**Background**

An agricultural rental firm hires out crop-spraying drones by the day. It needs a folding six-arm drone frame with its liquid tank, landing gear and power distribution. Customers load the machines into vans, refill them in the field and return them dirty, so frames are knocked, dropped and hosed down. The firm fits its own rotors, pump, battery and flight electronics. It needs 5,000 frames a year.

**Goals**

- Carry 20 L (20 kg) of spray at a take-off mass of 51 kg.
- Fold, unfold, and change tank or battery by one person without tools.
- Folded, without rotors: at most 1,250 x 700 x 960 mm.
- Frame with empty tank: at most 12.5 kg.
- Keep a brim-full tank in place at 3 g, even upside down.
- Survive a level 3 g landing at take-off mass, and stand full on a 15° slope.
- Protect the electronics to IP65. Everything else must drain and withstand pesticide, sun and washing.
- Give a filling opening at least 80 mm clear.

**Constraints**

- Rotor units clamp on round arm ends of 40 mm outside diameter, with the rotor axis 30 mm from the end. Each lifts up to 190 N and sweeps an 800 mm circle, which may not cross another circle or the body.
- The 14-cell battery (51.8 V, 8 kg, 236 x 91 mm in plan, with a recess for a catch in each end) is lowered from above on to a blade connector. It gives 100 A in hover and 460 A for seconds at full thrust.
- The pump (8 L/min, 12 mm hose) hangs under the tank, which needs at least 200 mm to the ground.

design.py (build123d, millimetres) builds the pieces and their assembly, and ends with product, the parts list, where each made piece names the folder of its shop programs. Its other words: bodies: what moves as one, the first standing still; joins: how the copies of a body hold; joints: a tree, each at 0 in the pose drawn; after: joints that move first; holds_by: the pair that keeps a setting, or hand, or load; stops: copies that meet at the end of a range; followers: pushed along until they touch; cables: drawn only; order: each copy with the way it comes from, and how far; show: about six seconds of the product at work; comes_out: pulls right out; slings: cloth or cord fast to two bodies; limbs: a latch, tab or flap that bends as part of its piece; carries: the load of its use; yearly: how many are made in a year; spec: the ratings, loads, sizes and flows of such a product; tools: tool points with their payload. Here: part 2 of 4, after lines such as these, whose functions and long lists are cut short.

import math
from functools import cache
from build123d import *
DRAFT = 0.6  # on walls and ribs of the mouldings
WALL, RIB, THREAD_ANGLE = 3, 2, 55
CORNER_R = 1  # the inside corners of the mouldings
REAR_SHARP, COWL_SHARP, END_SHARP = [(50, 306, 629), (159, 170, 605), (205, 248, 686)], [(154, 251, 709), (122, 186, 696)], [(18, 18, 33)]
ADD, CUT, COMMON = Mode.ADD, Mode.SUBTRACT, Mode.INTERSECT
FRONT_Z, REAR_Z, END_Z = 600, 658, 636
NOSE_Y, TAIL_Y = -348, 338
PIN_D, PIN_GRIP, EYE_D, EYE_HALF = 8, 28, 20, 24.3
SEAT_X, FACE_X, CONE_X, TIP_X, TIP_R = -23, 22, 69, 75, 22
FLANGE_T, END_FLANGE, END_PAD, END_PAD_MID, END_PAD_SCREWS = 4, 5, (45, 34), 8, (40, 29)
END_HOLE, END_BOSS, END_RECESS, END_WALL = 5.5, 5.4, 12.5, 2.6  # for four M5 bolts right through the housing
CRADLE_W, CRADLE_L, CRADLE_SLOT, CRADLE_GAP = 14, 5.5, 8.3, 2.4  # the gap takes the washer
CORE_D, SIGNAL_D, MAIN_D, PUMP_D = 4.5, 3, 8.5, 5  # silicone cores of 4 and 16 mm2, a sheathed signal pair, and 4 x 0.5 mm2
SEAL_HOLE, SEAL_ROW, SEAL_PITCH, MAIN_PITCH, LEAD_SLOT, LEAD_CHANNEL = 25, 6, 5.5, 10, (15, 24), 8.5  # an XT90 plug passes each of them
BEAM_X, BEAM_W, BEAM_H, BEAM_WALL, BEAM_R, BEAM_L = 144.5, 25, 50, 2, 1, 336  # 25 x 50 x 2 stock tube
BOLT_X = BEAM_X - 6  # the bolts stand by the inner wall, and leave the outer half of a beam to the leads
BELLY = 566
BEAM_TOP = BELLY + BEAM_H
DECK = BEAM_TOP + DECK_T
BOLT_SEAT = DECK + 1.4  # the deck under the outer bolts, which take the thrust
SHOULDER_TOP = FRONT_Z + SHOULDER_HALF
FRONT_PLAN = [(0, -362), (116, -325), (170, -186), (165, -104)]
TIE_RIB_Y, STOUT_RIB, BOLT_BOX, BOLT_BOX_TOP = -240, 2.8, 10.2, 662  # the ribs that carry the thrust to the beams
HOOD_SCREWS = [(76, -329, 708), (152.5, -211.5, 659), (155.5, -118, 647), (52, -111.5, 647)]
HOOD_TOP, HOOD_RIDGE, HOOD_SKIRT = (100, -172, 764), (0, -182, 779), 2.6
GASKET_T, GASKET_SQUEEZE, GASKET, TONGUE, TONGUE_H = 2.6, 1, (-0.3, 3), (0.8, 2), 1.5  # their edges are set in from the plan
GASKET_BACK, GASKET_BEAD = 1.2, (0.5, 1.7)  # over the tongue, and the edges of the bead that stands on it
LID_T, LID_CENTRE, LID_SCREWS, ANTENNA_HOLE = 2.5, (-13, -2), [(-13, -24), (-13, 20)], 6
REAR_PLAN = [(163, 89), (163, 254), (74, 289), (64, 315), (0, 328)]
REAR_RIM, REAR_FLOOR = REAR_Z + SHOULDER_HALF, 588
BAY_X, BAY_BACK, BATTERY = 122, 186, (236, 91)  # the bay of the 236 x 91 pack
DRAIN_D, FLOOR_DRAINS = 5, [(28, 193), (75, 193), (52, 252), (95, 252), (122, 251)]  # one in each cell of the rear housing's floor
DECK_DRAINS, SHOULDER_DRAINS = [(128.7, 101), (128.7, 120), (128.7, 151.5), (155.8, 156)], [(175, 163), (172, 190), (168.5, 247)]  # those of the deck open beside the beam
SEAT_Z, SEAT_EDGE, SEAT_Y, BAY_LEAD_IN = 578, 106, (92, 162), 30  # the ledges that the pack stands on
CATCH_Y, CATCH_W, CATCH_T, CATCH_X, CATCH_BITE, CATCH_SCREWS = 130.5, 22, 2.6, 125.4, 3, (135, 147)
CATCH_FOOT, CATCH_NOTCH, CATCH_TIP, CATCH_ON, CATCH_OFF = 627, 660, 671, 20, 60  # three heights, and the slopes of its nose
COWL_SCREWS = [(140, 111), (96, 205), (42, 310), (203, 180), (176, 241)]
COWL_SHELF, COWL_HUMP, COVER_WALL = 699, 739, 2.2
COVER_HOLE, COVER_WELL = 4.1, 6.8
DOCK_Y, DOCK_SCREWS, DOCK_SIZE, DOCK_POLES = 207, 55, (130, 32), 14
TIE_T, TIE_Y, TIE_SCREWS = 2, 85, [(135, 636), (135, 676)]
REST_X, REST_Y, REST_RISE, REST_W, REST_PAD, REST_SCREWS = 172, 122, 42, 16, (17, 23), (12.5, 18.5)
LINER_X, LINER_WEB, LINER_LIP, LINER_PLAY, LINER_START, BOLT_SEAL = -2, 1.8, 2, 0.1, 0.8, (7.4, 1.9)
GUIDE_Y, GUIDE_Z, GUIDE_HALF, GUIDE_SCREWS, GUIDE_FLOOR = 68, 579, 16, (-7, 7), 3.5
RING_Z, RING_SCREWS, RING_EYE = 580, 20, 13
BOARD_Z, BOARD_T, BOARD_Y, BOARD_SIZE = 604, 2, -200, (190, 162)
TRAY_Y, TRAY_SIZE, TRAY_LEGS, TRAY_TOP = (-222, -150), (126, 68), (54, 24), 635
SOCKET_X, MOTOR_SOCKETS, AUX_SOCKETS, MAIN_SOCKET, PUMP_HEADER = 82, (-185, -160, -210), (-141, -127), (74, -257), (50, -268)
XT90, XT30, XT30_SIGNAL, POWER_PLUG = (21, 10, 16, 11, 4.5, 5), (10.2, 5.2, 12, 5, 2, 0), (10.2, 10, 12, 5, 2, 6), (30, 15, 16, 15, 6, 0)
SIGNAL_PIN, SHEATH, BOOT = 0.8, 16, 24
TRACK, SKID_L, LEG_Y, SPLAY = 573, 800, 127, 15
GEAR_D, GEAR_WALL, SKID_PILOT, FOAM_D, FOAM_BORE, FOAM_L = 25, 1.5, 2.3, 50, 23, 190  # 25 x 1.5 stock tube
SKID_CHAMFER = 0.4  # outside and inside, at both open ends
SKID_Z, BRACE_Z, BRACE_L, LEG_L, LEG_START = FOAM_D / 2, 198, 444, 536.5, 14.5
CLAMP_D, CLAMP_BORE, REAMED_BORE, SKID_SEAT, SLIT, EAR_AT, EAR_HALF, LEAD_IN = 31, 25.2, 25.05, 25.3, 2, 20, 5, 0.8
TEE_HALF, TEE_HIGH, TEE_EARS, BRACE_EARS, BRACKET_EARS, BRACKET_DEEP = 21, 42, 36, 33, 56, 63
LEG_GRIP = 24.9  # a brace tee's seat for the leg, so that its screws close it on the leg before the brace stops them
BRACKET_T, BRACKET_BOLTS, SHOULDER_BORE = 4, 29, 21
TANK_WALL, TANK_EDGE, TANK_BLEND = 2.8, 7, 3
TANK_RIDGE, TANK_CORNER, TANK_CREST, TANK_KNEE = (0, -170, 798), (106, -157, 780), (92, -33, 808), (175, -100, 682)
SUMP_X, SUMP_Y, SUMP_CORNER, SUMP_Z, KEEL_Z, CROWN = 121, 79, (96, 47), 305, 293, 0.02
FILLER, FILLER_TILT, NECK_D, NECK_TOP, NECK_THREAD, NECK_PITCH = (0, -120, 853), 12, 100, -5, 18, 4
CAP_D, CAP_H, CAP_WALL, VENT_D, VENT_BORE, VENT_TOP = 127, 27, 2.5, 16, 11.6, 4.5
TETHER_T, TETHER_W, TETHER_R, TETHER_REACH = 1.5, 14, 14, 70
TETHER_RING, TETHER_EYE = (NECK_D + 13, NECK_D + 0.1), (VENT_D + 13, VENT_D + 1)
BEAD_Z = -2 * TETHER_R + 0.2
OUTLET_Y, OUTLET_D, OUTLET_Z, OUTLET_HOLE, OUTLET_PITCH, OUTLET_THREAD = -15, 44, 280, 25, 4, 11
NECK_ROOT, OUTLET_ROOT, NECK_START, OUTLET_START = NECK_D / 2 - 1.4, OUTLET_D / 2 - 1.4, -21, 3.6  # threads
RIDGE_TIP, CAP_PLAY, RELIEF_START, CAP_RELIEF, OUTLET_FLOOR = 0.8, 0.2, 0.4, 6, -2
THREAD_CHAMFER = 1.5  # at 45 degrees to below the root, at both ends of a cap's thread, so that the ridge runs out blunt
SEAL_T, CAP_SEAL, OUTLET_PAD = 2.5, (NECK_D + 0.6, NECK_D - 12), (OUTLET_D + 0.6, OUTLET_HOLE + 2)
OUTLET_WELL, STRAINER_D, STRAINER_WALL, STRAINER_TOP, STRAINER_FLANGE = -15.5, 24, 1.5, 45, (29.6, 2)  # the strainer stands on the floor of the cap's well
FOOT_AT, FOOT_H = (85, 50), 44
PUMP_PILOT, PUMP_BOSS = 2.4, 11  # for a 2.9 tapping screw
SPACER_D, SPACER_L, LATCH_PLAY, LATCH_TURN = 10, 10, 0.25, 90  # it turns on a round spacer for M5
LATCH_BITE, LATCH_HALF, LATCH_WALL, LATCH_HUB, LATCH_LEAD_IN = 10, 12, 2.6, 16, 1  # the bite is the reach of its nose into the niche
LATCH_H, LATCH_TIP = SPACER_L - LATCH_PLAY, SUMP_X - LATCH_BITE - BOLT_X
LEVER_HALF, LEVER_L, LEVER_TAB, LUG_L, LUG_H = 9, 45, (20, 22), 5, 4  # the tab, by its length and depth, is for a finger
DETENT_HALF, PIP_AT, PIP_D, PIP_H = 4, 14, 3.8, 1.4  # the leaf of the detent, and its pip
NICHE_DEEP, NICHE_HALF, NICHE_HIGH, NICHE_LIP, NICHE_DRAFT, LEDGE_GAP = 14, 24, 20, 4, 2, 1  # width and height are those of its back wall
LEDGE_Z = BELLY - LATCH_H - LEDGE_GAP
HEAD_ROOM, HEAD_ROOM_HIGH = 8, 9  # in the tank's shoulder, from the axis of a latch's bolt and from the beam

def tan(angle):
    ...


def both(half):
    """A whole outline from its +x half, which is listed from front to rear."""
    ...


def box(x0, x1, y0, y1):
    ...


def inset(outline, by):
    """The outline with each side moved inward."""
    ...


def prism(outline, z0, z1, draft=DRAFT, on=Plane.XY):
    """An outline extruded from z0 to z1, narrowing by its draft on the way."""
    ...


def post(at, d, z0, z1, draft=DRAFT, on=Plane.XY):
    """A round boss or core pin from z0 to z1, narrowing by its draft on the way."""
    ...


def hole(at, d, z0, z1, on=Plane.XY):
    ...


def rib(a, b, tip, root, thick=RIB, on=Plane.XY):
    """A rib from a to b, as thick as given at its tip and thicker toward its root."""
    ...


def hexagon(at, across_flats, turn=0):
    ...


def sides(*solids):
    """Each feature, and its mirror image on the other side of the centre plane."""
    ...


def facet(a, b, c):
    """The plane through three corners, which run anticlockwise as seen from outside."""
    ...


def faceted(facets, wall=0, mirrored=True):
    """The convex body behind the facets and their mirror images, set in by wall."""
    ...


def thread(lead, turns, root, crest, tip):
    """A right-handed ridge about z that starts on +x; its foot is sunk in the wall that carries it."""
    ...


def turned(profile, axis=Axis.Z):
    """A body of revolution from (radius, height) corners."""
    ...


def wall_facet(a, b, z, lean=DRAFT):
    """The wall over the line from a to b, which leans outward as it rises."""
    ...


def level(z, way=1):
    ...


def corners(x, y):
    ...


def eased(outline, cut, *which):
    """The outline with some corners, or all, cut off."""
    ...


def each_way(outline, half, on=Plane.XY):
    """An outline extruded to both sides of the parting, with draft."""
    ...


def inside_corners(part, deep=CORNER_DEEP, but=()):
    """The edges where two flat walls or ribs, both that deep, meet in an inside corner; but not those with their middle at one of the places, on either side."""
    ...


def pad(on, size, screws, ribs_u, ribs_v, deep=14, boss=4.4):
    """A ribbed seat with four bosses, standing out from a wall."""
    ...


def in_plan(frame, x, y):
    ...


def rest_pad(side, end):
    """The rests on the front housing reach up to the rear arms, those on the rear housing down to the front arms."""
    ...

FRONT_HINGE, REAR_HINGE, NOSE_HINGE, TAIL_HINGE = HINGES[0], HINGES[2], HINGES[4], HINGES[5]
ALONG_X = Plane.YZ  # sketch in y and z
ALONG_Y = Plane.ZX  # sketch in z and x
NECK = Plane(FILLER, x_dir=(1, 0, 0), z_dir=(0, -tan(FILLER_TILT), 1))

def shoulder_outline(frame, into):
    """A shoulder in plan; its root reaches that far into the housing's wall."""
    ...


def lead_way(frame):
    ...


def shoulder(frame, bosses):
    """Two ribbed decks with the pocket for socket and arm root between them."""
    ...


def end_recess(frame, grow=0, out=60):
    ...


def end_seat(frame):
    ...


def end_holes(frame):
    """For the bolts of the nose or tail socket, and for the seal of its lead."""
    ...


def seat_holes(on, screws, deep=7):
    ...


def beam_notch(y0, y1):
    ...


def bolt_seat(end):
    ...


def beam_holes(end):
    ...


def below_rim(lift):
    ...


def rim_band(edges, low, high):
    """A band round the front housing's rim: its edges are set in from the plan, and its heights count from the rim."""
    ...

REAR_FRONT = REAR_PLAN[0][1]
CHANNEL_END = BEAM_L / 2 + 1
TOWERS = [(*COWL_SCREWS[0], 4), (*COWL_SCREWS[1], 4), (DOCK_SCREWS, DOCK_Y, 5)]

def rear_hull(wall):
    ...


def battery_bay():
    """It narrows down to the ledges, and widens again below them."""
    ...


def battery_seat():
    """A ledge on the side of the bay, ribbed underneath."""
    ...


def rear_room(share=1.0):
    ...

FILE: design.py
def nut_cradle():
    """It holds a lower nut of the tail socket, deep in the tub where no spanner swings."""
    x, z, half = END_PAD_SCREWS[0], END_Z - END_PAD_MID - END_PAD_SCREWS[1], CRADLE_SLOT / 2
    y = TAIL_Y + SEAT_X - END_RECESS - END_WALL - (END_Z + END_PAD[1] - z) * tan(DRAFT) - CRADLE_GAP
    flat = half * tan(30)
    with BuildPart() as cradle:
        add(prism(box(x - CRADLE_W / 2, x + CRADLE_W / 2, y - CRADLE_L, y), z + half, REAR_FLOOR + 2, -DRAFT))
        add(prism([(z - 2 * flat, x), *((z + h, x + w) for h, w in ((-flat, half), (flat, half + 0.05), (5, half + 1), (5, -half - 1), (flat, -half - 0.05), (-flat, -half)))],
                  y - CRADLE_L - 1, y + 1, 0, ALONG_Y), mode=CUT)
    return cradle.part


def tower_cores():
    return sides(*(post((x, y), 5.6, REAR_RIM - 11, BELLY, -DRAFT) for x, y, d in TOWERS))


def drains():
    """They let wash water and spilt spray out of the cells between the ribs."""
    levels = ((FLOOR_DRAINS, BELLY, REAR_FLOOR + WALL), (DECK_DRAINS, BEAM_TOP, BOLT_SEAT), (SHOULDER_DRAINS, REAR_Z - WALL / 2, REAR_Z + WALL / 2))
    return sides(*(hole(at, DRAIN_D, low - 1, high + 1) for places, low, high in levels for at in places))


def make_rear_housing():
    with BuildPart() as ribs:
        add(sides(*(rib(a, b, REAR_RIM - 2, 560, 1.6) for a, b in (
            ((BAY_X, COWL_SCREWS[0][1]), (163, COWL_SCREWS[0][1])), ((BAY_X, 146), (163, 146)), ((BAY_X, 166), (163, 166)), ((BOLT_X + BOLT_BOX, 146), (BOLT_X + BOLT_BOX, 166)), ((14, 243), (163, 243)),
            ((28, 243), (28, 320)), ((78, 243), (78, 295)), ((112, 243), (112, 290)), ((DOCK_SCREWS, BAY_BACK), (DOCK_SCREWS, DOCK_Y)), ((96, BAY_BACK), COWL_SCREWS[1])))))
        add(sides(*(post((x, y), 10.4, REAR_RIM, 560, -DRAFT) for x, y, d in TOWERS), post(COWL_SCREWS[2], 8, REAR_RIM, 640, -DRAFT), bolt_seat(1)))
        add(sides(*(post((x, CATCH_Y), 9.6, CATCH_FOOT, BEAM_TOP, -DRAFT) for x in CATCH_SCREWS)))
        add(rear_room(0.5), mode=COMMON)
    with BuildPart() as guides:  # they close on the pack toward its seat, where it has 0.4 mm of play; their tops lead it in
        add(sides(*(rib((BATTERY[0] / 2 + 1.6, y), (BAY_X + 0.5, y), REAR_RIM, SEAT_Z, 1.3) for y in (100, 113, 148, 158))))
        add(sides(*(rib((x, TIE_Y + BATTERY[1] + 1.8), (x, BAY_BACK + 0.5), REAR_RIM, SEAT_Z + 0.5, 1.3) for x in (35, 105))))
        add(prism(box(-BAY_X, BAY_X, 40, BAY_BACK - 1.6 * CORNER_R), REAR_RIM, REAR_RIM - 20, BAY_LEAD_IN), mode=CUT)
    with BuildPart() as housing:
        add(rear_hull(0))
        split(bisect_by=level(REAR_RIM), keep=Keep.BOTTOM)
        add([*battery_bay(), end_recess(TAIL_HINGE)], mode=CUT)
        add(sides(shoulder(REAR_HINGE, COWL_SCREWS[3:])))
        add([end_seat(TAIL_HINGE), guides.part, *sides(battery_seat(), pad(rest_pad(1, 1), REST_PAD, REST_SCREWS, (0,), (0,), 11))])
        add(sides(*(post((z, x), 10, TIE_Y, REAR_FRONT + 2, -DRAFT, ALONG_Y) for x, z in TIE_SCREWS)))
        add(rear_room(), mode=CUT)
        add([ribs.part, *sides(nut_cradle())])
        channels = [prism(box(BAY_X + wall, 159.4, REAR_FRONT + 3.6, CHANNEL_END + over), BELLY - 1, BEAM_TOP) for wall, over in ((2.4, -2), (4, 4))]
        add(sides(*channels, beam_notch(REAR_FRONT - 1, REAR_FRONT + 6)), mode=CUT)
        add(sides(prism(box(BEAM_X - 3, BEAM_X + 12, CHANNEL_END, BAY_BACK + 4), BELLY, 590, -DRAFT)), mode=CUT)  # drains the tub, and clears the main leads
        add(sides(prism(box(BAY_X - 2, BAY_X + 4, CATCH_Y - CATCH_W / 2 - 1, CATCH_Y + CATCH_W / 2 + 1), CATCH_NOTCH, REAR_RIM, -DRAFT)), mode=CUT)
        add([*tower_cores(), *beam_holes(1), *end_holes(TAIL_HINGE), *sides(*(hole((x, CATCH_Y), 5, CATCH_FOOT, DECK) for x in CATCH_SCREWS))], mode=CUT)
        add(sides(lead_way(REAR_HINGE), *seat_holes(rest_pad(1, 1), REST_SCREWS, 9), *(hole((z, x), 5, TIE_Y, REAR_FRONT + 5, ALONG_Y) for x, z in TIE_SCREWS)), mode=CUT)
        add(sides(*(hole((x, y), d, REAR_RIM, REAR_RIM - 8) for x, y, d in TOWERS), hole(COWL_SCREWS[2], 4, REAR_RIM, REAR_RIM - 6), post(COWL_SCREWS[2], 3.6, REAR_RIM - 5, REAR_RIM - 24)), mode=CUT)
        fillet(inside_corners(housing.part, but=REAR_SHARP), CORNER_R)
        add(drains(), mode=CUT)
    return housing.part


def make_battery_catch():
    """A leaf with a nose, which snaps into the recess in the pack's end. A pair lets the pack in at about 60 N and out at about 100 N."""
    tip, back, top = BATTERY[0] / 2 - CATCH_BITE, CATCH_X + CATCH_T, REAR_RIM - 2
    knee, foot, end = CATCH_TIP - (CATCH_X - tip) / tan(CATCH_OFF), CATCH_FOOT + FLANGE_T, tip + (top - CATCH_TIP) * tan(CATCH_ON)
    crook = CATCH_T / 2 * tan(CATCH_OFF)
    side = [(CATCH_FOOT, CATCH_X), (knee, CATCH_X), (CATCH_TIP, tip), (top, end), (top - 1, end + CATCH_T - 0.2), (CATCH_TIP + 0.9, tip + CATCH_T + 0.5), (knee + crook - 0.6, back),
            (foot + 2, back), (foot, back + 2), (foot, CATCH_SCREWS[1] + 6), (CATCH_FOOT, CATCH_SCREWS[1] + 6)]
    with BuildPart() as catch:
        add(each_way(side, CATCH_W / 2, ALONG_Y))
        add([hole((x, 0), 4.5, CATCH_FOOT, foot) for x in CATCH_SCREWS], mode=CUT)
    return catch.part


# ---------------------------------------------------------------- covers
HOOD_PLAN = inset(both(FRONT_PLAN), -HOOD_SKIRT)
HOOD_NOSE, HOOD_CORNER, HOOD_SIDE = (*HOOD_PLAN[0], 722), (*HOOD_PLAN[1], 708), (*HOOD_PLAN[2], 648)
HOOD_BACK = Plane((0, HOOD_PLAN[3][1], 648), z_dir=(0, 1, tan(31)))
HOOD_FACETS = [facet(HOOD_NOSE, HOOD_CORNER, HOOD_RIDGE), facet(HOOD_CORNER, HOOD_SIDE, HOOD_TOP), HOOD_BACK, level(600, -1)]


def hood_room(share=1.0):
    with BuildPart() as room:
        add(faceted(HOOD_FACETS, share * COVER_WALL))
        add(prism(inset(HOOD_PLAN, share * 4.8), 640, 800), mode=COMMON)
    return room.part


def make_front_cover():
    with BuildPart() as bosses:
        add(sides(*(post((x, y), 10, z, 790, -DRAFT) for x, y, z in HOOD_SCREWS)))
        add(faceted(HOOD_FACETS, 1), mode=COMMON)
    with BuildPart() as rebate:  # the skirt laps the housing's rim, and the ledge above it presses the gasket
        add(prism(inset(HOOD_PLAN, 1.2), 630, 730))
        add(below_rim(GASKET_T), mode=COMMON)
    with BuildPart() as hood:
        add(faceted(HOOD_FACETS))
        add(prism(inset(HOOD_PLAN, -0.3), 640, 800), mode=COMMON)
        fillet([e for e in hood.edges() if min(v.Z for v in e.vertices()) > 642 and max(v.Z for v in e.vertices()) > 750], 1.5)
        add([hood_room(), rebate.part, below_rim(-2)], mode=CUT)
        fillet(inside_corners(hood.part, 4), CORNER_R)
        add(bosses.part)
        add(sides(*(post((x, y), COVER_WELL, z + 2.5, 790, -DRAFT) for x, y, z in HOOD_SCREWS), *(hole((x, y), COVER_HOLE, z, z + 3) for x, y, z in HOOD_SCREWS)), mode=CUT)
    return hood.part


def make_cover_gasket():  # of 30 Shore A; it straddles the tongue of the rim, and its narrow bead gives way before the cover bows
    with BuildPart() as gasket:
        add([rim_band(GASKET, -TONGUE_H, GASKET_BACK), rim_band(GASKET_BEAD, 0, GASKET_T + GASKET_SQUEEZE)])
        add(rim_band(TONGUE, -TONGUE_H - 1, 0), mode=CUT)
    return gasket.part


def shoulder_lid():
    centre = in_plan(FRONT_HINGE, *LID_CENTRE)
    with BuildPart() as lid:
        add(prism(shoulder_outline(FRONT_HINGE, -0.6), SHOULDER_TOP, SHOULDER_TOP + LID_T, 5))
        add(post(centre, 32, SHOULDER_TOP + LID_T, SHOULDER_TOP + LID_T + 2, 10))  # seat of an antenna mast
        add(post(centre, 27, SHOULDER_TOP + LID_T + 2, SHOULDER_TOP + LID_T, 10), mode=CUT)
        add([hole(in_plan(FRONT_HINGE, *at), 3.4, SHOULDER_TOP, SHOULDER_TOP + 5) for at in LID_SCREWS], mode=CUT)
        add(hole(centre, ANTENNA_HOLE, SHOULDER_TOP, SHOULDER_TOP + 5), mode=CUT)  # its lead goes down to the arm's, and in by a spare way
    return lid.part


def make_right_lid():
    return shoulder_lid()


def make_left_lid():
    with BuildPart() as lid:
        add(shoulder_lid())
        mirror(about=Plane.YZ, mode=Mode.REPLACE)
    return lid.part


COWL_PLAN = inset(both(REAR_PLAN), -1)
COWL_BASE = level(REAR_RIM - 10, -1)
COWL_FACETS = [wall_facet((0, REAR_FRONT - 1), COWL_PLAN[0], REAR_RIM, -2), *(wall_facet(*COWL_PLAN[k:k + 2], REAR_RIM, -2) for k in (0, 1)),
               wall_facet(*COWL_PLAN[:2], COWL_SHELF - 2, -33), wall_facet(*COWL_PLAN[1:3], COWL_SHELF - 2, -22), wall_facet((74, 296), (0, 296), REAR_RIM, -2),
               Plane((0, REAR_FRONT, 712), z_dir=(0, -0.07, 1)), COWL_BASE]
HUMP_FACETS = [wall_facet((0, 240), (80, 240), REAR_RIM, -14), wall_facet((83, 273), COWL_PLAN[3], REAR_RIM, -24), wall_facet((76, 240), (76, 300), REAR_RIM + 10, -30),
               wall_facet(*COWL_PLAN[3:5], REAR_RIM, -2), wall_facet(*COWL_PLAN[3:5], COWL_SHELF, -26), Plane((0, 253, COWL_HUMP + 1), z_dir=(0, 0.04, 1)), COWL_BASE]
COWL_MOUTH = [wall_facet((BAY_X, 60), (BAY_X, 210), COWL_SHELF, 12), wall_facet((BAY_X, 210), (60, 243), COWL_SHELF, 12), wall_facet((60, 243), (0, 243), COWL_SHELF, 12), level(COWL_SHELF, -1)]
COWL_SCOOP = [wall_facet((0, 300), (30, 300), 712, 12), wall_facet((28, 300), (33, 330), 712, 8), level(712, -1)]


def cowl_body(wall):
    """The U round the battery, with its wings over the shoulders and the hump at the tail."""
    with BuildPart() as body:
        add([faceted(COWL_FACETS, wall), faceted(HUMP_FACETS, wall)])
        add(sides(prism(inset(shoulder_outline(REAR_HINGE, 12), wall - 1.3), REAR_RIM - 10, COWL_SHELF + 1 - wall, 2)))
        add([faceted(COWL_MOUTH, -wall), faceted(COWL_SCOOP, -wall)], mode=CUT)
        dock = DOCK_SIZE[0] / 2 + 1.5, DOCK_Y + DOCK_SIZE[1] / 2 + 1.5
        opening = both([(BAY_X - 0.5, 60), (BAY_X - 0.5, BAY_BACK), (dock[0], BAY_BACK), dock])
        add(prism(inset(opening, -wall), REAR_RIM - 11, 760, -1), mode=CUT)
    return body.part


def make_rear_cover():
    with BuildPart() as bosses:
        add(sides(*(post(at, 10, REAR_RIM, 750, -DRAFT) for at in COWL_SCREWS)))
        add(cowl_body(1), mode=COMMON)
    with BuildPart() as cowl:
        add(cowl_body(0))
        add(cowl_body(COVER_WALL), mode=CUT)
        split(bisect_by=level(REAR_RIM))
        fillet(inside_corners(cowl.part, 4, COWL_SHARP), CORNER_R)
        add(bosses.part)
        add(sides(*(post(at, COVER_WELL, REAR_RIM + 2.5, 750, -DRAFT) for at in COWL_SCREWS), *(hole(at, COVER_HOLE, REAR_RIM, REAR_RIM + 3) for at in COWL_SCREWS)), mode=CUT)
    return cowl.part


# ---------------------------------------------------------------- beams and what is screwed to the body
BEAM_BOLT_HOLE, BEAM_BOLTS_Y = 5.5, [0, *(end * (LEG_Y + k * BRACKET_BOLTS) for end, k in corners(1, 1))]  # the middle one carries a tank latch
PIP_HOLES = [(BOLT_X - BEAM_X, PIP_AT), (BOLT_X - BEAM_X + PIP_AT, 0)]  # they keep the latch shut, and open
GUIDE_HOLE, GUIDE_PILOT, GUIDE_HOLES = 3.8, 2.8, [(end * GUIDE_Y + y, GUIDE_Z - BELLY - BEAM_H / 2) for end in (1, -1) for y in GUIDE_SCREWS]


def make_beam():
    """Its length is y; the tank is toward -x."""
    with BuildPart() as beam:
        with BuildSketch(Plane.XZ):
            RectangleRounded(BEAM_W, BEAM_H, BEAM_R)
            Rectangle(BEAM_W - 2 * BEAM_WALL, BEAM_H - 2 * BEAM_WALL, mode=CUT)
        extrude(amount=BEAM_L / 2, both=True)
        with Locations([(BOLT_X - BEAM_X, y) for y in BEAM_BOLTS_Y]):
            Hole(BEAM_BOLT_HOLE / 2)
        add([hole(at, GUIDE_HOLE, -BEAM_W, 0, ALONG_X) for at in GUIDE_HOLES], mode=CUT)
        add([hole(at, PIP_D, -BEAM_H, 0) for at in PIP_HOLES], mode=CUT)
    return beam.part


def make_beam_liner():
    """It lies in the +y half of a beam, with its web on x = 0 between bolts and leads. Its ribs take the squeeze of the bolts,
    its bosses the screws of a tank guide, and its lip keeps the leads off the sawn edge."""
    wide, high, start, end = BEAM_W / 2 - BEAM_WALL - 0.2, BEAM_H / 2 - BEAM_WALL - LINER_PLAY, LINER_START, BEAM_L / 2
    inner, outer = -wide - LINER_X, wide - LINER_X
    bosses = [(y, way * z) for y, z in GUIDE_HOLES if y > 0 for way in (1, -1)]
    with BuildPart() as liner:
        add([prism(eased(box(start, end + 0.5, -high, high), 1, 0, 3), 0, x, on=ALONG_X) for x in (inner, outer)])
        add([prism(box(start - 1, end + 2, 2 - high, high - 2), x + way, way * LINER_WEB / 2, on=ALONG_X) for x, way in ((inner, -1), (outer, 1))], mode=CUT)
        add([rib((y + dy, 1 - high), (y + dy, high - 1), inner, 0, 2.2, ALONG_X) for y in BEAM_BOLTS_Y for dy in (-4.2, 4.2) if y + dy > 0])
        add([prism(box(y - 3.1, y + 3.1, -30, 30), inner, -LINER_WEB / 2, on=ALONG_X) for y in BEAM_BOLTS_Y if y >= 0], mode=CUT)
        fillet(inside_corners(liner.part), CORNER_R)
        lip = box(end, end + LINER_LIP, 0.2 - BEAM_H / 2, BEAM_H / 2 - 0.2)
        add([prism(lip, 0, x, on=ALONG_X) for x in (inner - BEAM_WALL, outer + BEAM_WALL)])
        add(prism(box(2.2 - high, high - 2.2, LINER_WEB / 2 + 0.1, outer - 0.15), end, end + LINER_LIP, -15, ALONG_Y), mode=CUT)
        add([post(at, 7.2, 0, inner, on=ALONG_X) for at in bosses])
        add([post(at, GUIDE_PILOT, inner, 0.5 - LINER_WEB / 2, on=ALONG_X) for at in bosses], mode=CUT)
    return liner.part


TIE_SIZE, TIE_R, TIE_HOLE = (286, 64), 4, 4.5
TIE_Z = (TIE_SCREWS[0][1] + TIE_SCREWS[1][1]) / 2
TIE_HOLES = [(side * x, z - TIE_Z) for side in (1, -1) for x, z in TIE_SCREWS]


def make_tie_plate():  # closes the battery bay toward the tank
    with BuildPart() as plate:
        with BuildSketch():
            RectangleRounded(*TIE_SIZE, TIE_R)
            with Locations(TIE_HOLES):
                Circle(TIE_HOLE / 2, mode=CUT)
        extrude(amount=TIE_T)
    return plate.part


def make_tank_guide():
    """It stands on the beam along z; its sloping rim bears on a corner of the tank, which lies toward +x."""
    outline, slope = box(-GUIDE_HALF, GUIDE_HALF, -27, 27), (SUMP_X - SUMP_CORNER[0]) / (SUMP_Y - SUMP_CORNER[1])
    low = BEAM_X - BEAM_W / 2 - SUMP_X + (GUIDE_Y - GUIDE_HALF - SUMP_CORNER[1]) * slope - 1.5
    with BuildPart() as guide:
        add(prism(eased(outline, 3), 0, 24))
        add([prism(box(-13.4, 13.4, y0, y1), 24, GUIDE_FLOOR) for y0, y1 in ((-23.4, -12), (-10, 10), (12, 23.4))], mode=CUT)
        split(bisect_by=Plane((GUIDE_HALF, 0, low), z_dir=(slope, 0, 1)), keep=Keep.BOTTOM)
        for end in (1, -1):  # lead-in for the tank
            split(bisect_by=Plane((0, end * 27, 10), z_dir=(0, end, 0.8)), keep=Keep.BOTTOM)
        fillet(inside_corners(guide.part), CORNER_R)
        add([hole((x, 0), GUIDE_HOLE, 0, 4) for x in GUIDE_SCREWS], mode=CUT)
    return guide.part


def make_tank_latch():
    """It turns about z under the beam, which lies on z = 0. Shut, its nose points to -x and its lever lies along the beam.
    At each end of the quarter turn its lug meets the beam's inner face, and the pip on its leaf drops into a hole."""
    half, tip, (tab, deep) = LATCH_HALF, LATCH_TIP, LEVER_TAB
    outline = eased([(tip, -half), (LEVER_HALF, -half), (LEVER_HALF, LEVER_L), (-LEVER_HALF, LEVER_L), (-LEVER_HALF, half), (tip, half)], 5, 0, 1, 5)
    face = BEAM_X - BEAM_W / 2 - BOLT_X - 0.05
    back, end = face - LATCH_WALL, face - LUG_L
    with BuildPart() as cells:  # open from below, so that they drain
        add(prism(inset(outline, LATCH_WALL), 0, -deep, -DRAFT))
        add([post((0, 0), LATCH_HUB, -deep, 0, -DRAFT), *(rib((tip, y), (0, y), -deep, 0) for y in (-half / 3, half / 3))], mode=CUT)
        roof, leaf = box(tip, LEVER_HALF, -half, half - LATCH_WALL + 0.2), box(-DETENT_HALF, DETENT_HALF, PIP_AT - PIP_D / 2 - 0.6, LEVER_L)
        add([prism(plate, 0, -LATCH_WALL) for plate in (roof, leaf)], mode=CUT)
    with BuildPart() as latch:
        add(prism(outline, 0, -deep))
        with BuildPart(mode=CUT):  # all but the tab
            add(prism(box(tip, LEVER_L, -LEVER_L, 2 * LEVER_L), -LATCH_H, -deep, 0))
            add(prism(box(LEVER_HALF - 2 * LATCH_WALL, 2 * LEVER_HALF, LEVER_L - tab, LEVER_L + tab), -LATCH_H, -deep, 10), mode=CUT)
        chamfer([e for e in latch.edges() if abs(e.center().Z + LATCH_H) < 0.01 and e.center().X < 0 and e.center().Y < -half / 2], LATCH_LEAD_IN)
        add(cells.part, mode=CUT)
        fillet(inside_corners(latch.part), CORNER_R)
        add(prism([(face, face), (end, face), (end, back), (back, back), (back, end), (face, end)], 0, LUG_H))
        add(post((0, PIP_AT), PIP_D - 0.1, 0, PIP_H, 45))
        add(post((0, 0), SPACER_D + LATCH_PLAY, 0, -LATCH_H, -0.5), mode=CUT)
    return latch.part


def make_hose_ring():
    with BuildPart() as ring:
        add(prism(box(-RING_SCREWS - 6, RING_SCREWS + 6, -0.105, 3.1), -10, 10))
        add(post((0, RING_EYE), 25, -10, 10))
        add(post((0, RING_EYE), 19.6, -10, 10), mode=CUT)
        add([hole((0, x), 3.4, -1, 4, ALONG_Y) for x in (RING_SCREWS, -RING_SCREWS)], mode=CUT)
    return ring.part


def make_avionics_tray():
    """It stands on the board, and its four screws hold both."""
    w, d = TRAY_SIZE
    top = TRAY_TOP - BOARD_Z - BOARD_T
    outline = eased(box(-w / 2, w / 2, -d / 2, d / 2), 4)
    with BuildPart() as tray:
        add(prism(outline, top - 6, top, 1))
        add(prism(inset(outline, 2), top - 6, top - 2.2, 1), mode=CUT)
        add([rib((x, 1 - d / 2), (x, d / 2 - 1), top - 6, top - 1, 1.3) for x in (-21, 21)])
        add([post(at, 10, 0, top - 1, -DRAFT) for at in corners(*TRAY_LEGS)])
        add([post(at, 6.4, 2.2, top + 1, -DRAFT) for at in corners(*TRAY_LEGS)] + [hole(at, 3.2, 0, 3) for at in corners(*TRAY_LEGS)], mode=CUT)
    return tray.part


BOARD_HOLES = [(x, mid + y - BOARD_Y) for mid in TRAY_Y for x, y in corners(*TRAY_LEGS)]
MOTOR_PLACES = [(side * SOCKET_X, y - BOARD_Y) for side in (1, -1) for y in MOTOR_SOCKETS]
AUX_PLACES = [(side * SOCKET_X, y - BOARD_Y) for side in (1, -1) for y in AUX_SOCKETS]
MAIN_PLACES = [(side * MAIN_SOCKET[0], MAIN_SOCKET[1] - BOARD_Y) for side in (1, -1)]
PUMP_PLACE = (PUMP_HEADER[0], PUMP_HEADER[1] - BOARD_Y)
BOARD_R, BOARD_HOLE, PIN_PLAY = 14, 3.2, 0.2
SOCKET_TURN = Rot(0, 0, 90)  # every socket on the board has its chamfered end, and so its minus, toward the tail


def pins(size):
    """Where a socket's pins stand on the board, and how thick they are: plus, minus, and its signal pins if it has any."""
    *_, pitch, pin, signal = size
    return [(0, -pitch / 2, pin), (0, pitch / 2, pin)] + [(way * signal / 2, 0, SIGNAL_PIN) for way in (1, -1) if signal]

def make_power_board():
    with BuildPart() as board:
        with BuildSketch():
            RectangleRounded(*BOARD_SIZE, BOARD_R)
            with Locations(BOARD_HOLES):
                Circle(BOARD_HOLE / 2, mode=CUT)
            for places, size in ((MAIN_PLACES, POWER_PLUG), (MOTOR_PLACES, XT90), (AUX_PLACES, XT30), ([PUMP_PLACE], XT30_SIGNAL)):
                for x, y, pin in pins(size):
                    with Locations(places), Locations((x, y)):
                        Circle((pin + PIN_PLAY) / 2, mode=CUT)
        extrude(amount=BOARD_T)
    return board.part


# ---------------------------------------------------------------- landing gear
def gear_tube(length):
    with BuildPart() as tube:
        with BuildSketch():
            Circle(GEAR_D / 2)
            Circle(GEAR_D / 2 - GEAR_WALL, mode=CUT)
        extrude(amount=length)
    return tube.part


def make_leg():
    return gear_tube(LEG_L)


def make_brace():
    return gear_tube(BRACE_L)


def make_skid():
    with BuildPart() as skid:
        add(gear_tube(SKID_L))
        chamfer(skid.edges().filter_by(GeomType.CIRCLE), SKID_CHAMFER)
        add([hole((0, SKID_L / 2 + y), SKID_PILOT, 0, GEAR_D, ALONG_X) for y in (LEG_Y, -LEG_Y)], mode=CUT)
    return skid.part


def make_foot_sleeve():
    with BuildPart() as foam:
        with BuildSketch():
            Circle(FOAM_D / 2)
            Circle(FOAM_BORE / 2, mode=CUT)
        extrude(amount=FOAM_L)
    return foam.part


def collar(z0, z1, on):
    """The outside of a tube clamp, with coned ends."""
    r, lip = CLAMP_D / 2, math.copysign(0.8, z1 - z0)
    return on.location * turned([(0, z0), (r - 4.5, z0), (r, z0 + lip), (r, z1 - lip), (r - 4.5, z1), (0, z1)])


def ear(z, side, on):
    """The lug for a clamp screw, which crosses the slit along the frame's y."""
    across = Plane(on.from_local_coords((0, 0, z)), x_dir=on.z_dir, z_dir=on.y_dir)
    with BuildPart() as lug:
        add(each_way([(-6, side * 13), (6, side * 13), (4.2, side * EAR_AT), (-4.2, side * EAR_AT)], EAR_HALF, across))
        add([post((0, side * EAR_AT), 9, 0, way * EAR_HALF, on=across) for way in (1, -1)])
        add(hole((0, side * EAR_AT), 3.3, -EAR_HALF, EAR_HALF, across), mode=CUT)
    return lug.part.solid()


def seat(z0, z1, on=Plane.XY, bore=CLAMP_BORE):
    """A tube's seat. It is straight, so that it grips over its whole length."""
    return hole((0, 0), bore, z0, z1, Plane(on.origin, x_dir=on.y_dir, z_dir=on.z_dir))


def mouth(z, way, on=Plane.XY, bore=CLAMP_BORE, over=0):
    """The lead-in at the end of a seat, which opens along z or against it."""
    r = bore / 2
    return on.location * Rot(0, 0, 90) * turned([(0, z - way * (LEAD_IN + 0.9)), (r - 0.5, z - way * (LEAD_IN + 0.9)), (r + LEAD_IN + 0.4 + over, z + way * over), (0, z + way * over)])


def slit(x0, x1, z0, z1, on):
    """The slit of a tube clamp, which widens by its draft from z0 to z1."""
    foot = box(x0, x1, -SLIT / 2, SLIT / 2)
    ends = ((foot, z0), (inset(foot, -abs(z1 - z0) * tan(DRAFT)), z1))
    return Solid.make_loft([Wire.make_polygon([on.from_local_coords((x, y, z)) for x, y in points]) for points, z in ends], ruled=True)


SKID_BORE = Plane((0, 0, 0), x_dir=(0, 1, 0), z_dir=(1, 0, 0))
BRACE_BORE = Plane((0, 0, 0), x_dir=(0, 0, 1), z_dir=(-1, 0, 0))
LEG_BORE = Plane((0, 0, 0), x_dir=(1, 0, tan(SPLAY)), z_dir=(-tan(SPLAY), 0, 1))
BRACKET_BORE = Plane((TRACK / 2 - (BELLY - SKID_Z) * tan(SPLAY) - BEAM_X, 0, 0), x_dir=LEG_BORE.x_dir, z_dir=LEG_BORE.z_dir)


def make_skid_tee():
    """The skid runs along x, the leg along z."""
    with BuildPart() as tee:
        add([collar(-TEE_HALF, TEE_HALF, SKID_BORE), post((0, 0), CLAMP_D - 0.6, 0, TEE_HIGH - 14, 0), collar(TEE_HIGH - 16, TEE_HIGH, Plane.XY)])
        add([ear(TEE_EARS, side, Plane.XY) for side in (1, -1)])
        add(post((0, 0), 8, 12, CLAMP_D / 2 + 1, on=ALONG_Y))
        add([seat(-30, 30, SKID_BORE, SKID_SEAT), seat(LEG_START, 60), post((0, 0), GEAR_D - 5, LEG_START, 0)], mode=CUT)
        add([mouth(TEE_HIGH, 1), *(mouth(way * TEE_HALF, way, SKID_BORE, SKID_SEAT) for way in (1, -1))], mode=CUT)
        add([slit(-30, 30, 5, 60, Plane.XY), hole((0, 0), 3.1, 0, 20, ALONG_Y)], mode=CUT)
    return tee.part


BRACE_START, BRACE_MOUTH, TEE_ENDS = TRACK / 2 - (BRACE_Z - SKID_Z) * tan(SPLAY) - BRACE_L / 2, 40, (-TEE_HALF, TEE_HALF + 2)


def leg_way(reach):
    """The leg's slanted seat, relieved at its sides so that two upright slides can each draw one half of it."""
    lean, half = reach * tan(SPLAY), LEG_GRIP / 2 + 0.05
    relief = prism(box(-lean - 1, 1, -half, half), -1, reach, -DRAFT).split(Plane((0, 0, 0), z_dir=LEG_BORE.x_dir)).split(ALONG_X, keep=Keep.BOTTOM)
    return hole((0, 0), LEG_GRIP, -reach, reach, LEG_BORE).fuse(relief, relief.rotate(Axis.Y, 180))


def make_brace_tee():
    """The brace leaves toward -x."""
    with BuildPart() as tee:
        add([collar(*TEE_ENDS, LEG_BORE), post((0, 0), CLAMP_D - 0.6, 0, 26, 0, BRACE_BORE), collar(24, BRACE_MOUTH, BRACE_BORE)])
        add([ear(BRACE_EARS, side, BRACE_BORE) for side in (1, -1)])
        add([leg_way(30), seat(BRACE_START, 60, BRACE_BORE), post((0, 0), GEAR_D - 4, BRACE_START, 0, on=BRACE_BORE), slit(-30, 30, 3, 60, BRACE_BORE)], mode=CUT)
        add([mouth(BRACE_MOUTH, 1, BRACE_BORE), mouth(TEE_ENDS[1], 1, LEG_BORE, LEG_GRIP)], mode=CUT)
    return tee.part


def bracket_holes():
    """They open toward the beam, so that their pins draw along the leg."""
    return [post((BOLT_X - BEAM_X, y), 5.2, -BRACKET_T - 0.6, 1, -SPLAY - 1) for y in (BRACKET_BOLTS, -BRACKET_BOLTS)]


LEG_TOP = LEG_START + LEG_L - (BELLY - SKID_Z) / math.cos(math.radians(SPLAY))  # along the leg, from the beam


def leg_bracket_blank():
    """The beam lies on z = 0, along y."""
    half, reach = BEAM_W / 2, BRACKET_BOLTS + 7
    with BuildPart() as gussets:
        add([each_way(box(-22, -1, x - 1.4, x + 1.4), reach, ALONG_Y) for x in (4, 10.5)])
        add(prism([(-reach, 0), (-reach, -BRACKET_T - 1), (-9, -22), (9, -22), (reach, -BRACKET_T - 1), (reach, 0)], -20, 20, 0, ALONG_X), mode=COMMON)
    with BuildPart() as bracket:
        add([collar(8, -BRACKET_DEEP, BRACKET_BORE), ear(-BRACKET_EARS, 1, BRACKET_BORE), gussets.part])
        add(each_way(box(-BRACKET_T - 0.3, 2, -half - 1.5, half), reach, ALONG_Y))
        split(bisect_by=Plane.XY, keep=Keep.BOTTOM)
        add(post((0, 0), GEAR_D - 1.4, LEG_TOP - 1, -80, -DRAFT, BRACKET_BORE), mode=CUT)
        with BuildPart(mode=CUT) as relief:
            add(post((0, 0), SHOULDER_BORE, LEG_TOP - 1, 0, on=BRACKET_BORE))
            split(bisect_by=Plane.XY.offset(-BRACKET_T), keep=Keep.BOTTOM)
            fillet(relief.faces().sort_by(Axis.Z)[-1].edges(), CORNER_R)
        add(slit(0, 30, -26, -80, BRACKET_BORE), mode=CUT)
        add([mouth(-BRACKET_DEEP, -1, BRACKET_BORE, REAMED_BORE), *bracket_holes()], mode=CUT)
        fillet(inside_corners(bracket.part, 3), CORNER_R)
    return bracket.part


def make_leg_bracket():
    """Its seat is reamed, and the leg stops on the shoulder that the drill leaves."""
    point = (GEAR_D - 0.5) / 2
    with BuildPart() as bracket:
        add(leg_bracket_blank())
        add([seat(LEG_TOP, -80, BRACKET_BORE, REAMED_BORE), BRACKET_BORE.location * turned([(0, LEG_TOP), (point, LEG_TOP), (0, LEG_TOP + point * tan(31))])], mode=CUT)
    return bracket.part


# ---------------------------------------------------------------- tank
TANK_FRONT = Plane((0, HOOD_BACK.origin.Y + 3, 648), z_dir=(CROWN, -1, -tan(31)))
TANK_FLANK = facet(TANK_CORNER, TANK_KNEE, TANK_CREST)
TANK_FACETS = [
    facet(TANK_RIDGE, TANK_CORNER, TANK_CREST), facet((0, -33, 822), TANK_CREST, (90, 72, 792)), TANK_FLANK, TANK_FRONT,
    facet(TANK_RIDGE, (0, -177, 776), TANK_CORNER), facet(TANK_CORNER, (102, -166, 764), TANK_KNEE),
    Plane(TANK_KNEE, z_dir=(1, 0.035, 0)), Plane((*TANK_KNEE[:2], 636), z_dir=(1, 0, -1)), Plane((BEAM_X - BEAM_W / 2, 0, BEAM_TOP), z_dir=(CROWN, 0, -1)),
    Plane((0, 81.5, 700), z_dir=(CROWN, 1, 0)), Plane((169, 60, 700), z_dir=(0.45, 1, 0))]
SUMP_SIDES = [Plane((SUMP_X, 0, BEAM_TOP), z_dir=(1, 0, 0))]
SUMP_SIDES += [Plane((SUMP_CORNER[0], end * SUMP_Y, BEAM_TOP), z_dir=n) for end in (1, -1) for n in ((CROWN, end, 0), (SUMP_Y - SUMP_CORNER[1], end * (SUMP_X - SUMP_CORNER[0]), 0))]
SUMP_FLOOR = Plane((FOOT_AT[0], 0, SUMP_Z), x_dir=(1, 0, CROWN), z_dir=(CROWN, 0, -1))
SUMP_FACETS = [*SUMP_SIDES, SUMP_FLOOR, level(660)]
KEEL_FACETS = [*(Plane((0, end * (SUMP_Y + 0.5), 0), z_dir=(CROWN, end, 0)) for end in (1, -1)), Plane((63, 0, SUMP_Z), z_dir=(1, 0, -0.7)),
               Plane((0, 0, KEEL_Z - 1), z_dir=(CROWN, 0, -1)), level(330)]
RECESS_FACETS = [Plane(TANK_FLANK.origin - TANK_FLANK.z_dir * 14, z_dir=-TANK_FLANK.z_dir), Plane((160, -70, 703), z_dir=(-0.3, 0.12, -1)),
                 Plane((120, -116, 764), z_dir=(-0.45, -1, -0.85)), Plane((115, -111, 770), z_dir=(-1, -0.33, 0.4)),
                 Plane((260, 0, 0), z_dir=(1, 0, 0)), Plane((0, 140, 0), z_dir=(0, 1, 0)), level(900)]
GROOVE_FACETS = [Plane((165, 0, 668), z_dir=(-1, 0, -0.8)), Plane((165, 0, 668), z_dir=(-1, 0, 1.2)), Plane((173, -88, 0), z_dir=(-0.6, -1, 0)),
                 Plane((170, 5, 0), z_dir=(-0.6, 1, 0)), Plane((220, 0, 0), z_dir=(1, 0, 0))]
NICHE_BACK, NICHE_SLOPE = SUMP_X - NICHE_DEEP, tan(NICHE_DRAFT)
NICHE_FACETS = [Plane((NICHE_BACK, 0, 0), z_dir=(-1, 0, 0)), Plane((SUMP_X - LATCH_BITE, 0, LEDGE_Z), z_dir=(-NICHE_SLOPE, 0, -1)), Plane((NICHE_BACK, 0, LEDGE_Z + NICHE_HIGH), z_dir=(-1, 0, 1)),
                *(Plane((NICHE_BACK, end * NICHE_HALF, 0), z_dir=(-0.3, end, 0)) for end in (1, -1)), Plane((SUMP_X + NICHE_DEEP, 0, 0), z_dir=(1, 0, 0))]
HEAD_FACETS = [*(Plane((BOLT_X - HEAD_ROOM, end * HEAD_ROOM, BEAM_TOP + HEAD_ROOM_HIGH), z_dir=(-NICHE_SLOPE, end, 0.6)) for end in (1, -1)),
               *(Plane((BOLT_X - HEAD_ROOM, 0, BEAM_TOP + HEAD_ROOM_HIGH), z_dir=n) for n in ((-1, 0, 0), (-NICHE_SLOPE, 0, 1))), level(BEAM_TOP - 8, -1), Plane((220, 0, 0), z_dir=(1, 0, 0))]
HANDLE = [(-46, 790), (-43.4, 885.5), (71, 879.5), (76, 770), (-46, 770)]
HANDLE_WINDOW, HANDLE_W = [(-28, 760), (-27, 864.5), (55, 860.5), (58, 760)], 26
SCOOP_D, SCOOP_DEEP = 110, 8  # the front groove is as shallow as two mould halves can strip


def rounded(facets, wall, edge=TANK_EDGE, mirrored=True):
    """A convex body with round edges, set in by wall."""
    return faceted(facets, edge, mirrored).offset_3d([], edge - wall, kind=Kind.ARC)


def tank_handle(wall):
    with BuildPart() as handle:
        with BuildSketch(ALONG_X) as side:
            Polygon(*inset(HANDLE, wall)[::-1], align=None)
            fillet(side.vertices().filter_by_position(Axis.Y, 840, 900), 11 - wall)
            with BuildSketch(ALONG_X, mode=CUT) as window:
                Polygon(*inset(HANDLE_WINDOW, -wall)[::-1], align=None)
                fillet(window.vertices().filter_by_position(Axis.Y, 820, 900), 5 + wall)
        extrude(amount=HANDLE_W / 2 - wall, both=True)
        fillet([e for e in handle.edges() if abs(abs(e.center().X) - HANDLE_W / 2 + wall) < 0.01 and e.center().Z > 778], TANK_EDGE - wall)
    return handle.part


@cache
def tank_body(wall, neck_top):
    """The outside of the tank, or with wall its inside."""
    neck, outlet = NECK_D / 2 - wall, OUTLET_ROOT - wall
    bead = [(neck, BEAD_Z), (neck + 0.8, BEAD_Z + 0.8), (neck + 0.8, BEAD_Z + 1.8)] if not wall else [(neck, BEAD_Z - 0.5), (neck + 0.15, BEAD_Z + 1.2)]  # keeps the tether on
    floor, flare = OUTLET_Z + wall, KEEL_Z - 1 + wall * 0.38
    with BuildPart() as body:
        add(rounded(TANK_FACETS, wall))
        add(sides(rounded(RECESS_FACETS, -wall, 5, False), rounded(GROOVE_FACETS, -wall, 2, False)), mode=CUT)
        filler = NECK.location * turned([(0, -70), (neck, -70), *bead, (NECK_ROOT - 1.04 * wall, BEAD_Z + 4 - wall / 3), (NECK_ROOT - 1.04 * wall, neck_top), (0, neck_top)])
        for limb in (filler, tank_handle(wall), rounded(SUMP_FACETS, wall)):
            add(limb)
            fillet(body.edges(Select.NEW), TANK_BLEND + wall)
        for facets in (NICHE_FACETS, HEAD_FACETS):  # for the nose of each latch, and for the head of its bolt
            add(sides(rounded(facets, -wall, TANK_BLEND, False)), mode=CUT)
            fillet(body.edges(Select.NEW), NICHE_LIP - wall)
        add(rounded(KEEL_FACETS, wall))
        with BuildPart(mode=CUT) as scoop:
            add(hole((0, -SUMP_Y - 2 - SCOOP_D / 2 + SCOOP_DEEP), SCOOP_D + 2 * wall, 280, BEAM_TOP + 12 + wall))
            fillet(scoop.edges().sort_by(Axis.Z)[-1], 12 + wall)
        add(turned([(0, floor), (outlet - 0.6, floor), (outlet, floor + 0.6), (outlet, flare), (outlet + 8, flare + 8), (0, flare + 14)]).translate((0, OUTLET_Y, 0)))
        if not wall:
            add(NECK.location * Pos(0, 0, NECK_START) * thread(NECK_PITCH, 2.7, NECK_ROOT, NECK_D / 2, RIDGE_TIP))
            add(Pos(0, OUTLET_Y, OUTLET_Z + OUTLET_START) * thread(OUTLET_PITCH, 1.6, OUTLET_ROOT, OUTLET_D / 2, RIDGE_TIP))
    return body.part


def make_tank():
    with BuildPart() as tank:
        add(tank_body(0, NECK_TOP))
        add(tank_body(TANK_WALL, 0), mode=CUT)
        add(hole((0, OUTLET_Y), OUTLET_HOLE, OUTLET_Z - 1, KEEL_Z), mode=CUT)
    return tank.part


def make_tank_foot():
    """The boss in its sole takes a screw of the pump's bracket."""
    outline = eased(box(-21, 21, -18, 18), 10)
    with BuildPart() as foot:
        add(prism(outline, 0, FOOT_H, 1.5))
        add(prism(inset(outline, 2.5), 0, FOOT_H - 2.5, 1.5), mode=CUT)
        add(post((0, 0), 6.5, FOOT_H - 1, FOOT_H - PUMP_BOSS))
        add(hole((0, 0), PUMP_PILOT, FOOT_H, FOOT_H + 2 - PUMP_BOSS), mode=CUT)
    return foot.part


def lobed(radius, lean):
    """The grip of the filler cap: six lobes with hollows between them."""
    with BuildLine() as line:
        at = lambda r, a: ((r - lean) * math.cos(math.radians(a)), (r - lean) * math.sin(math.radians(a)))
        for a in range(0, 360, 60):
            ThreePointArc(at(radius + 1.5, a - 17), at(radius + 3.5, a), at(radius + 1.5, a + 17))
            ThreePointArc(at(radius + 1.5, a + 17), at(radius, a + 30), at(radius + 1.5, a + 43))
    return line.wire()


def cap_thread(d, root, pitch, start, floor, mouth, relief):
    """What the lathe takes out of a moulded cap: the bore, the relief over its floor, two chamfers, and a groove for the ridge that begins at start."""
    way, minor, major = math.copysign(1, mouth - floor), root + CAP_PLAY, d / 2 + CAP_PLAY
    wide, deep = minor + THREAD_CHAMFER, abs(mouth - floor)
    steps = [(0, 0), (minor, 0), (minor, RELIEF_START), (wide, RELIEF_START), (wide, relief - THREAD_CHAMFER / 2), (minor, relief + THREAD_CHAMFER / 2),
             (minor, deep - THREAD_CHAMFER), (wide + 1, deep + 1), (0, deep + 1)]
    bore = turned([(r, floor + way * h) for r, h in steps])
    low, high = sorted((floor + way * (relief - 1.5), mouth + way * 2))
    laps = math.ceil((high - low) / pitch)
    lap = thread(pitch, (high - low) / pitch / laps, minor, major, RIDGE_TIP + CAP_PLAY)
    starts = [low + k * (high - low) / laps for k in range(laps)]
    return [bore, *(lap.rotate(Axis.Z, 360 * (z - start) / pitch).translate((0, 0, z)) for z in starts)]


def filler_cap_blank():
    r, inner, mouth = CAP_D / 2, NECK_ROOT - 0.3, NECK_TOP - NECK_THREAD
    with BuildPart() as fields:  # three sunk fields in the top
        add(turned([(22, 1), (23, -0.8), (r - 10, -0.8), (r - 9, 1)]))
        add([rib((0, 0), (0, -r), 1, -1, 22).rotate(Axis.Z, a) for a in (0, 120, 240)], mode=CUT)
    with BuildPart() as cap:
        add(Solid.make_loft([lobed(r, 0).translate((0, 0, -CAP_H)), lobed(r, 0.5).translate((0, 0, -2)), lobed(r, 2.5)], ruled=True))
        add(Solid.make_loft([lobed(r, CAP_WALL).translate((0, 0, -CAP_H)), lobed(r, CAP_WALL + 0.9).translate((0, 0, -WALL))], ruled=True), mode=CUT)
        add(turned([(inner, -1), (inner + 4.1, -1), (inner + 3.8, mouth), (inner + 0.25, mouth)]))
        add([rib((inner + 3, 0), (r + 2, 0), mouth + 2, -2.5, 1.3).rotate(Axis.Z, a) for a in range(0, 360, 60)])
        add(post((0, 0), VENT_D, -1, VENT_TOP))
        add([fields.part, post((0, 0), VENT_BORE, VENT_TOP, -0.5)], mode=CUT)
        add([hole((0, 0), 3, -4, 0), *(hole(at, 2, -4, 0) for at in corners(2.8, 2.8))], mode=CUT)
    return cap.part


FILLER_THREAD = (NECK_D, NECK_ROOT, NECK_PITCH, NECK_START, -WALL, NECK_TOP - NECK_THREAD, CAP_RELIEF)


def make_filler_cap():
    with BuildPart() as cap:
        add(filler_cap_blank())
        for cut in cap_thread(*FILLER_THREAD):  # cut after moulding, for want of an unscrewing core
            add(cut, mode=CUT)
    return cap.part


def make_vent_button():
    """It keeps the tether on the cap and the rain out of the vent; air passes through the four slots of its spigot, 17 mm2 in all."""
    with BuildPart() as button:
        add(turned([(0, 8.5), (13, 8.5), (16, 7), (17, 3), (15, 3), (14.4, 6.3), (0, 6.3)]))
        r = VENT_BORE / 2
        add(turned([(r - 1.2, 7), (r - 1.1, 2.5), (r - 0.4, 2.5), (r - 0.15, 3), (r - 0.12, VENT_TOP), (r + 1.4, VENT_TOP), (r + 1.45, 7)]))
        add([prism(box(-9, 9, -1.2, 1.2), 6.3, 2, -DRAFT).rotate(Axis.Z, a) for a in (0, 90)], mode=CUT)
    return button.part


def make_cap_seal():
    with BuildPart() as seal:
        with BuildSketch():
            Circle(CAP_SEAL[0] / 2)
            Circle(CAP_SEAL[1] / 2, mode=CUT)
        extrude(amount=SEAL_T)
    return seal.part


def make_tether():
    """A flat strap, rolled back on itself: its ring lies round the neck and its eye round the vent."""
    low = -2 * TETHER_R - TETHER_T
    with BuildPart() as tether:
        for z, (outer, inner) in ((low, TETHER_RING), (0, TETHER_EYE)):
            with BuildSketch(Plane.XY.offset(z)):
                Circle(outer / 2)
                Rectangle(TETHER_W, TETHER_REACH, align=(Align.CENTER, Align.MAX))
                Circle(inner / 2, mode=CUT)
            extrude(amount=TETHER_T)
        with BuildSketch(ALONG_X):
            with Locations((-TETHER_REACH, -TETHER_R)):
                Circle(TETHER_R + TETHER_T)
                Circle(TETHER_R, mode=CUT)
                Rectangle(40, 40, align=(Align.MIN, Align.CENTER), mode=CUT)
        extrude(amount=TETHER_W / 2, both=True)
    return tether.part


SPIGOT_Z, SPIGOT_D, SPIGOT_ROOT, SPIGOT_END = -11, 12, 27, 52  # a plain stem for a 12 mm push-in fitting


def outlet_cap_blank():  # z = 0 is the end of the tank's outlet
    r, top = OUTLET_ROOT - 0.2, OUTLET_THREAD
    with BuildPart() as cap:
        add(turned([(0, -18), (15.5, -18), (17.5, -16), (17.8, -4.5), (r + 2.3, -4.4), (r + 3.8, -3), (r + 4, top), (0, top)]))
        add([rib((r + 3, 0), (r + 4.7, 0), -2, top).rotate(Axis.Z, a) for a in range(10, 360, 20)])
        stem = SPIGOT_D / 2
        add(turned([(0, 0), (stem + 0.3, 0), (stem, SPIGOT_ROOT), (stem, SPIGOT_END - 0.6), (stem - 0.6, SPIGOT_END), (0, SPIGOT_END)]).rotate(Axis.X, -90).translate((0, 0, SPIGOT_Z)))
        add(turned([(0, OUTLET_WELL), (15, OUTLET_WELL), (15.3, OUTLET_FLOOR), (r, OUTLET_FLOOR), (r + 0.15, top), (0, top)]), mode=CUT)
        add(post((SPIGOT_Z, 0), 8, SPIGOT_END, 10, on=ALONG_Y), mode=CUT)
    return cap.part


DRAIN_THREAD = (OUTLET_D, OUTLET_ROOT, OUTLET_PITCH, OUTLET_START, OUTLET_FLOOR, OUTLET_THREAD, CAP_RELIEF - 1)


def make_outlet_cap():
    with BuildPart() as cap:
        add(outlet_cap_blank())
        for cut in cap_thread(*DRAIN_THREAD):
            add(cut, mode=CUT)
    return cap.part


def make_outlet_pad():
    with BuildPart() as seal:
        with BuildSketch():
            Circle(OUTLET_PAD[0] / 2)
            Circle(OUTLET_PAD[1] / 2, mode=CUT)
        extrude(amount=SEAL_T)
    return seal.part


# ---------------------------------------------------------------- bought parts
def screw(d, length, head, key):
    """A shank under a head of (radius, height) corners, with a hexagon socket or, with no key, a cross recess."""
    top = head[-1][1]
    with BuildPart() as part:
        tip = [(0.38 * d, -length), (d / 2, 0.12 * d - length)] if key else [(0.1 * d, -length), (d / 2, 0.8 * d - length)]
        add(turned([(0, -length), *tip, (d / 2, head[0][1]), *head[head[0][0] == d / 2:], (0, top)]))
        with BuildSketch(Plane.XY.offset(top)):
            if key:
                RegularPolygon(key / 2, 6, major_radius=False)
            else:
                Rectangle(d, d / 4)
                Rectangle(d / 4, d)
        extrude(amount=-0.35 * d, mode=CUT)
    return part.part


def cap_screw(d, length):  # ISO 4762
    r, key = {3: (2.75, 2.5), 4: (3.5, 3), 5: (4.25, 4)}[d]
    return screw(d, length, [(r, 0), (r, 0.9 * d), (0.9 * r, d)], key)


def button_screw(d, length):  # ISO 7380
    r, key = {3: (2.85, 2), 4: (3.8, 2.5), 5: (4.75, 3), 6: (5.25, 4)}[d]
    return screw(d, length, [(r, 0), (r, 0.08 * d), (0.85 * r, 0.28 * d), (0.45 * r, 0.55 * d)], key)


def tapping_screw(d, length):
    return screw(d, length, [(0.95 * d, 0), (0.95 * d, 0.48 * d), (0.62 * d, 0.83 * d)], 0)


def make_root_screw():  # ISO 10642 M4x12
    return screw(4, 12, [(2, -2.48), (4.48, 0)], 2.5)


def lock_nut(d):  # ISO 10511
    flats, body, high = {3: (5.5, 2.4, 4), 4: (7, 3.2, 5), 5: (8, 4.7, 6.2)}[d]
    with BuildPart() as nut:
        add([prism(hexagon((0, 0), flats), 0, body, 0), post((0, 0), 0.94 * flats, body, high, 15)])
        add(hole((0, 0), d, 0, high), mode=CUT)
    return nut.part


def ring(bore, outside, z0, z1):
    return turned([(bore / 2, z0), (outside / 2, z0), (outside / 2, z1), (bore / 2, z1)])


def make_pivot_pin():  # a sleeve nut 8 f7 with an M6 thread
    length = 2 * PIN_GRIP  # its screw tightens on its end, and leaves the eye free
    with BuildPart() as pin:
        r = PIN_D / 2 - 0.02
        add(turned([(0, 2), (6, 2), (7, 1), (7, 0), (r, 0), (r, 0.4 - length), (r - 0.4, -length), (3, -length), (3, 16 - length), (0, 16 - length)]))
        add(prism(hexagon((0, 0), 4), 2, -2, 0), mode=CUT)
    return pin.part


def o_ring(bore, cord):
    with BuildPart() as seal:
        Torus((bore + cord) / 2, cord / 2)
    return seal.part


SINTERED_BUSH_BORE = 8  # shaft diameter
SINTERED_BUSH_OD = 12  # outside diameter
SINTERED_BUSH_L = 16  # length
SINTERED_BUSH_CH = 0.4  # chamfers


def make_sintered_bush_bush():
    with BuildPart() as bush:
        Cylinder(SINTERED_BUSH_OD / 2, SINTERED_BUSH_L, align=(Align.CENTER, Align.CENTER, Align.MIN))
        Cylinder(SINTERED_BUSH_BORE / 2, 3 * SINTERED_BUSH_L, mode=Mode.SUBTRACT)
        chamfer(bush.edges().filter_by(GeomType.CIRCLE), SINTERED_BUSH_CH)
    return bush.part


def lead_seal(ways, spares):
    """It is slit, and closes round the cores: a flange on the wall and a barb behind it, drawn free. A skin shuts each spare way until it is pierced."""
    r = SEAL_HOLE / 2 + 0.6
    with BuildPart() as seal:
        add(turned([(0, 4), (0, -6), (r - 1.2, -6), (r + 0.6, -WALL), (r, -WALL), (r, 0), (r + 1, 0), (r + 1, 1.5), (r - 1, 4)]))
        add([hole((x, y), d - 0.4, -6, top) for bores, top in ((ways, 4), (spares, 3)) for x, y, d in bores], mode=CUT)
    return seal.part


def loom_seal(*used):
    """Three rows of three ways; a row takes the lead of one arm."""
    row = lambda k: [(k * SEAL_ROW, n * SEAL_PITCH, CORE_D if n else SIGNAL_D) for n in (-1, 0, 1)]
    return lead_seal([way for k in used for way in row(k)], [way for k in (-1, 0, 1) if k not in used for way in row(k)])


def make_main_seal():
    return lead_seal([(0, way * MAIN_PITCH / 2, MAIN_D) for way in (1, -1)], [(way * 7.5, 0, 5) for way in (1, -1)])
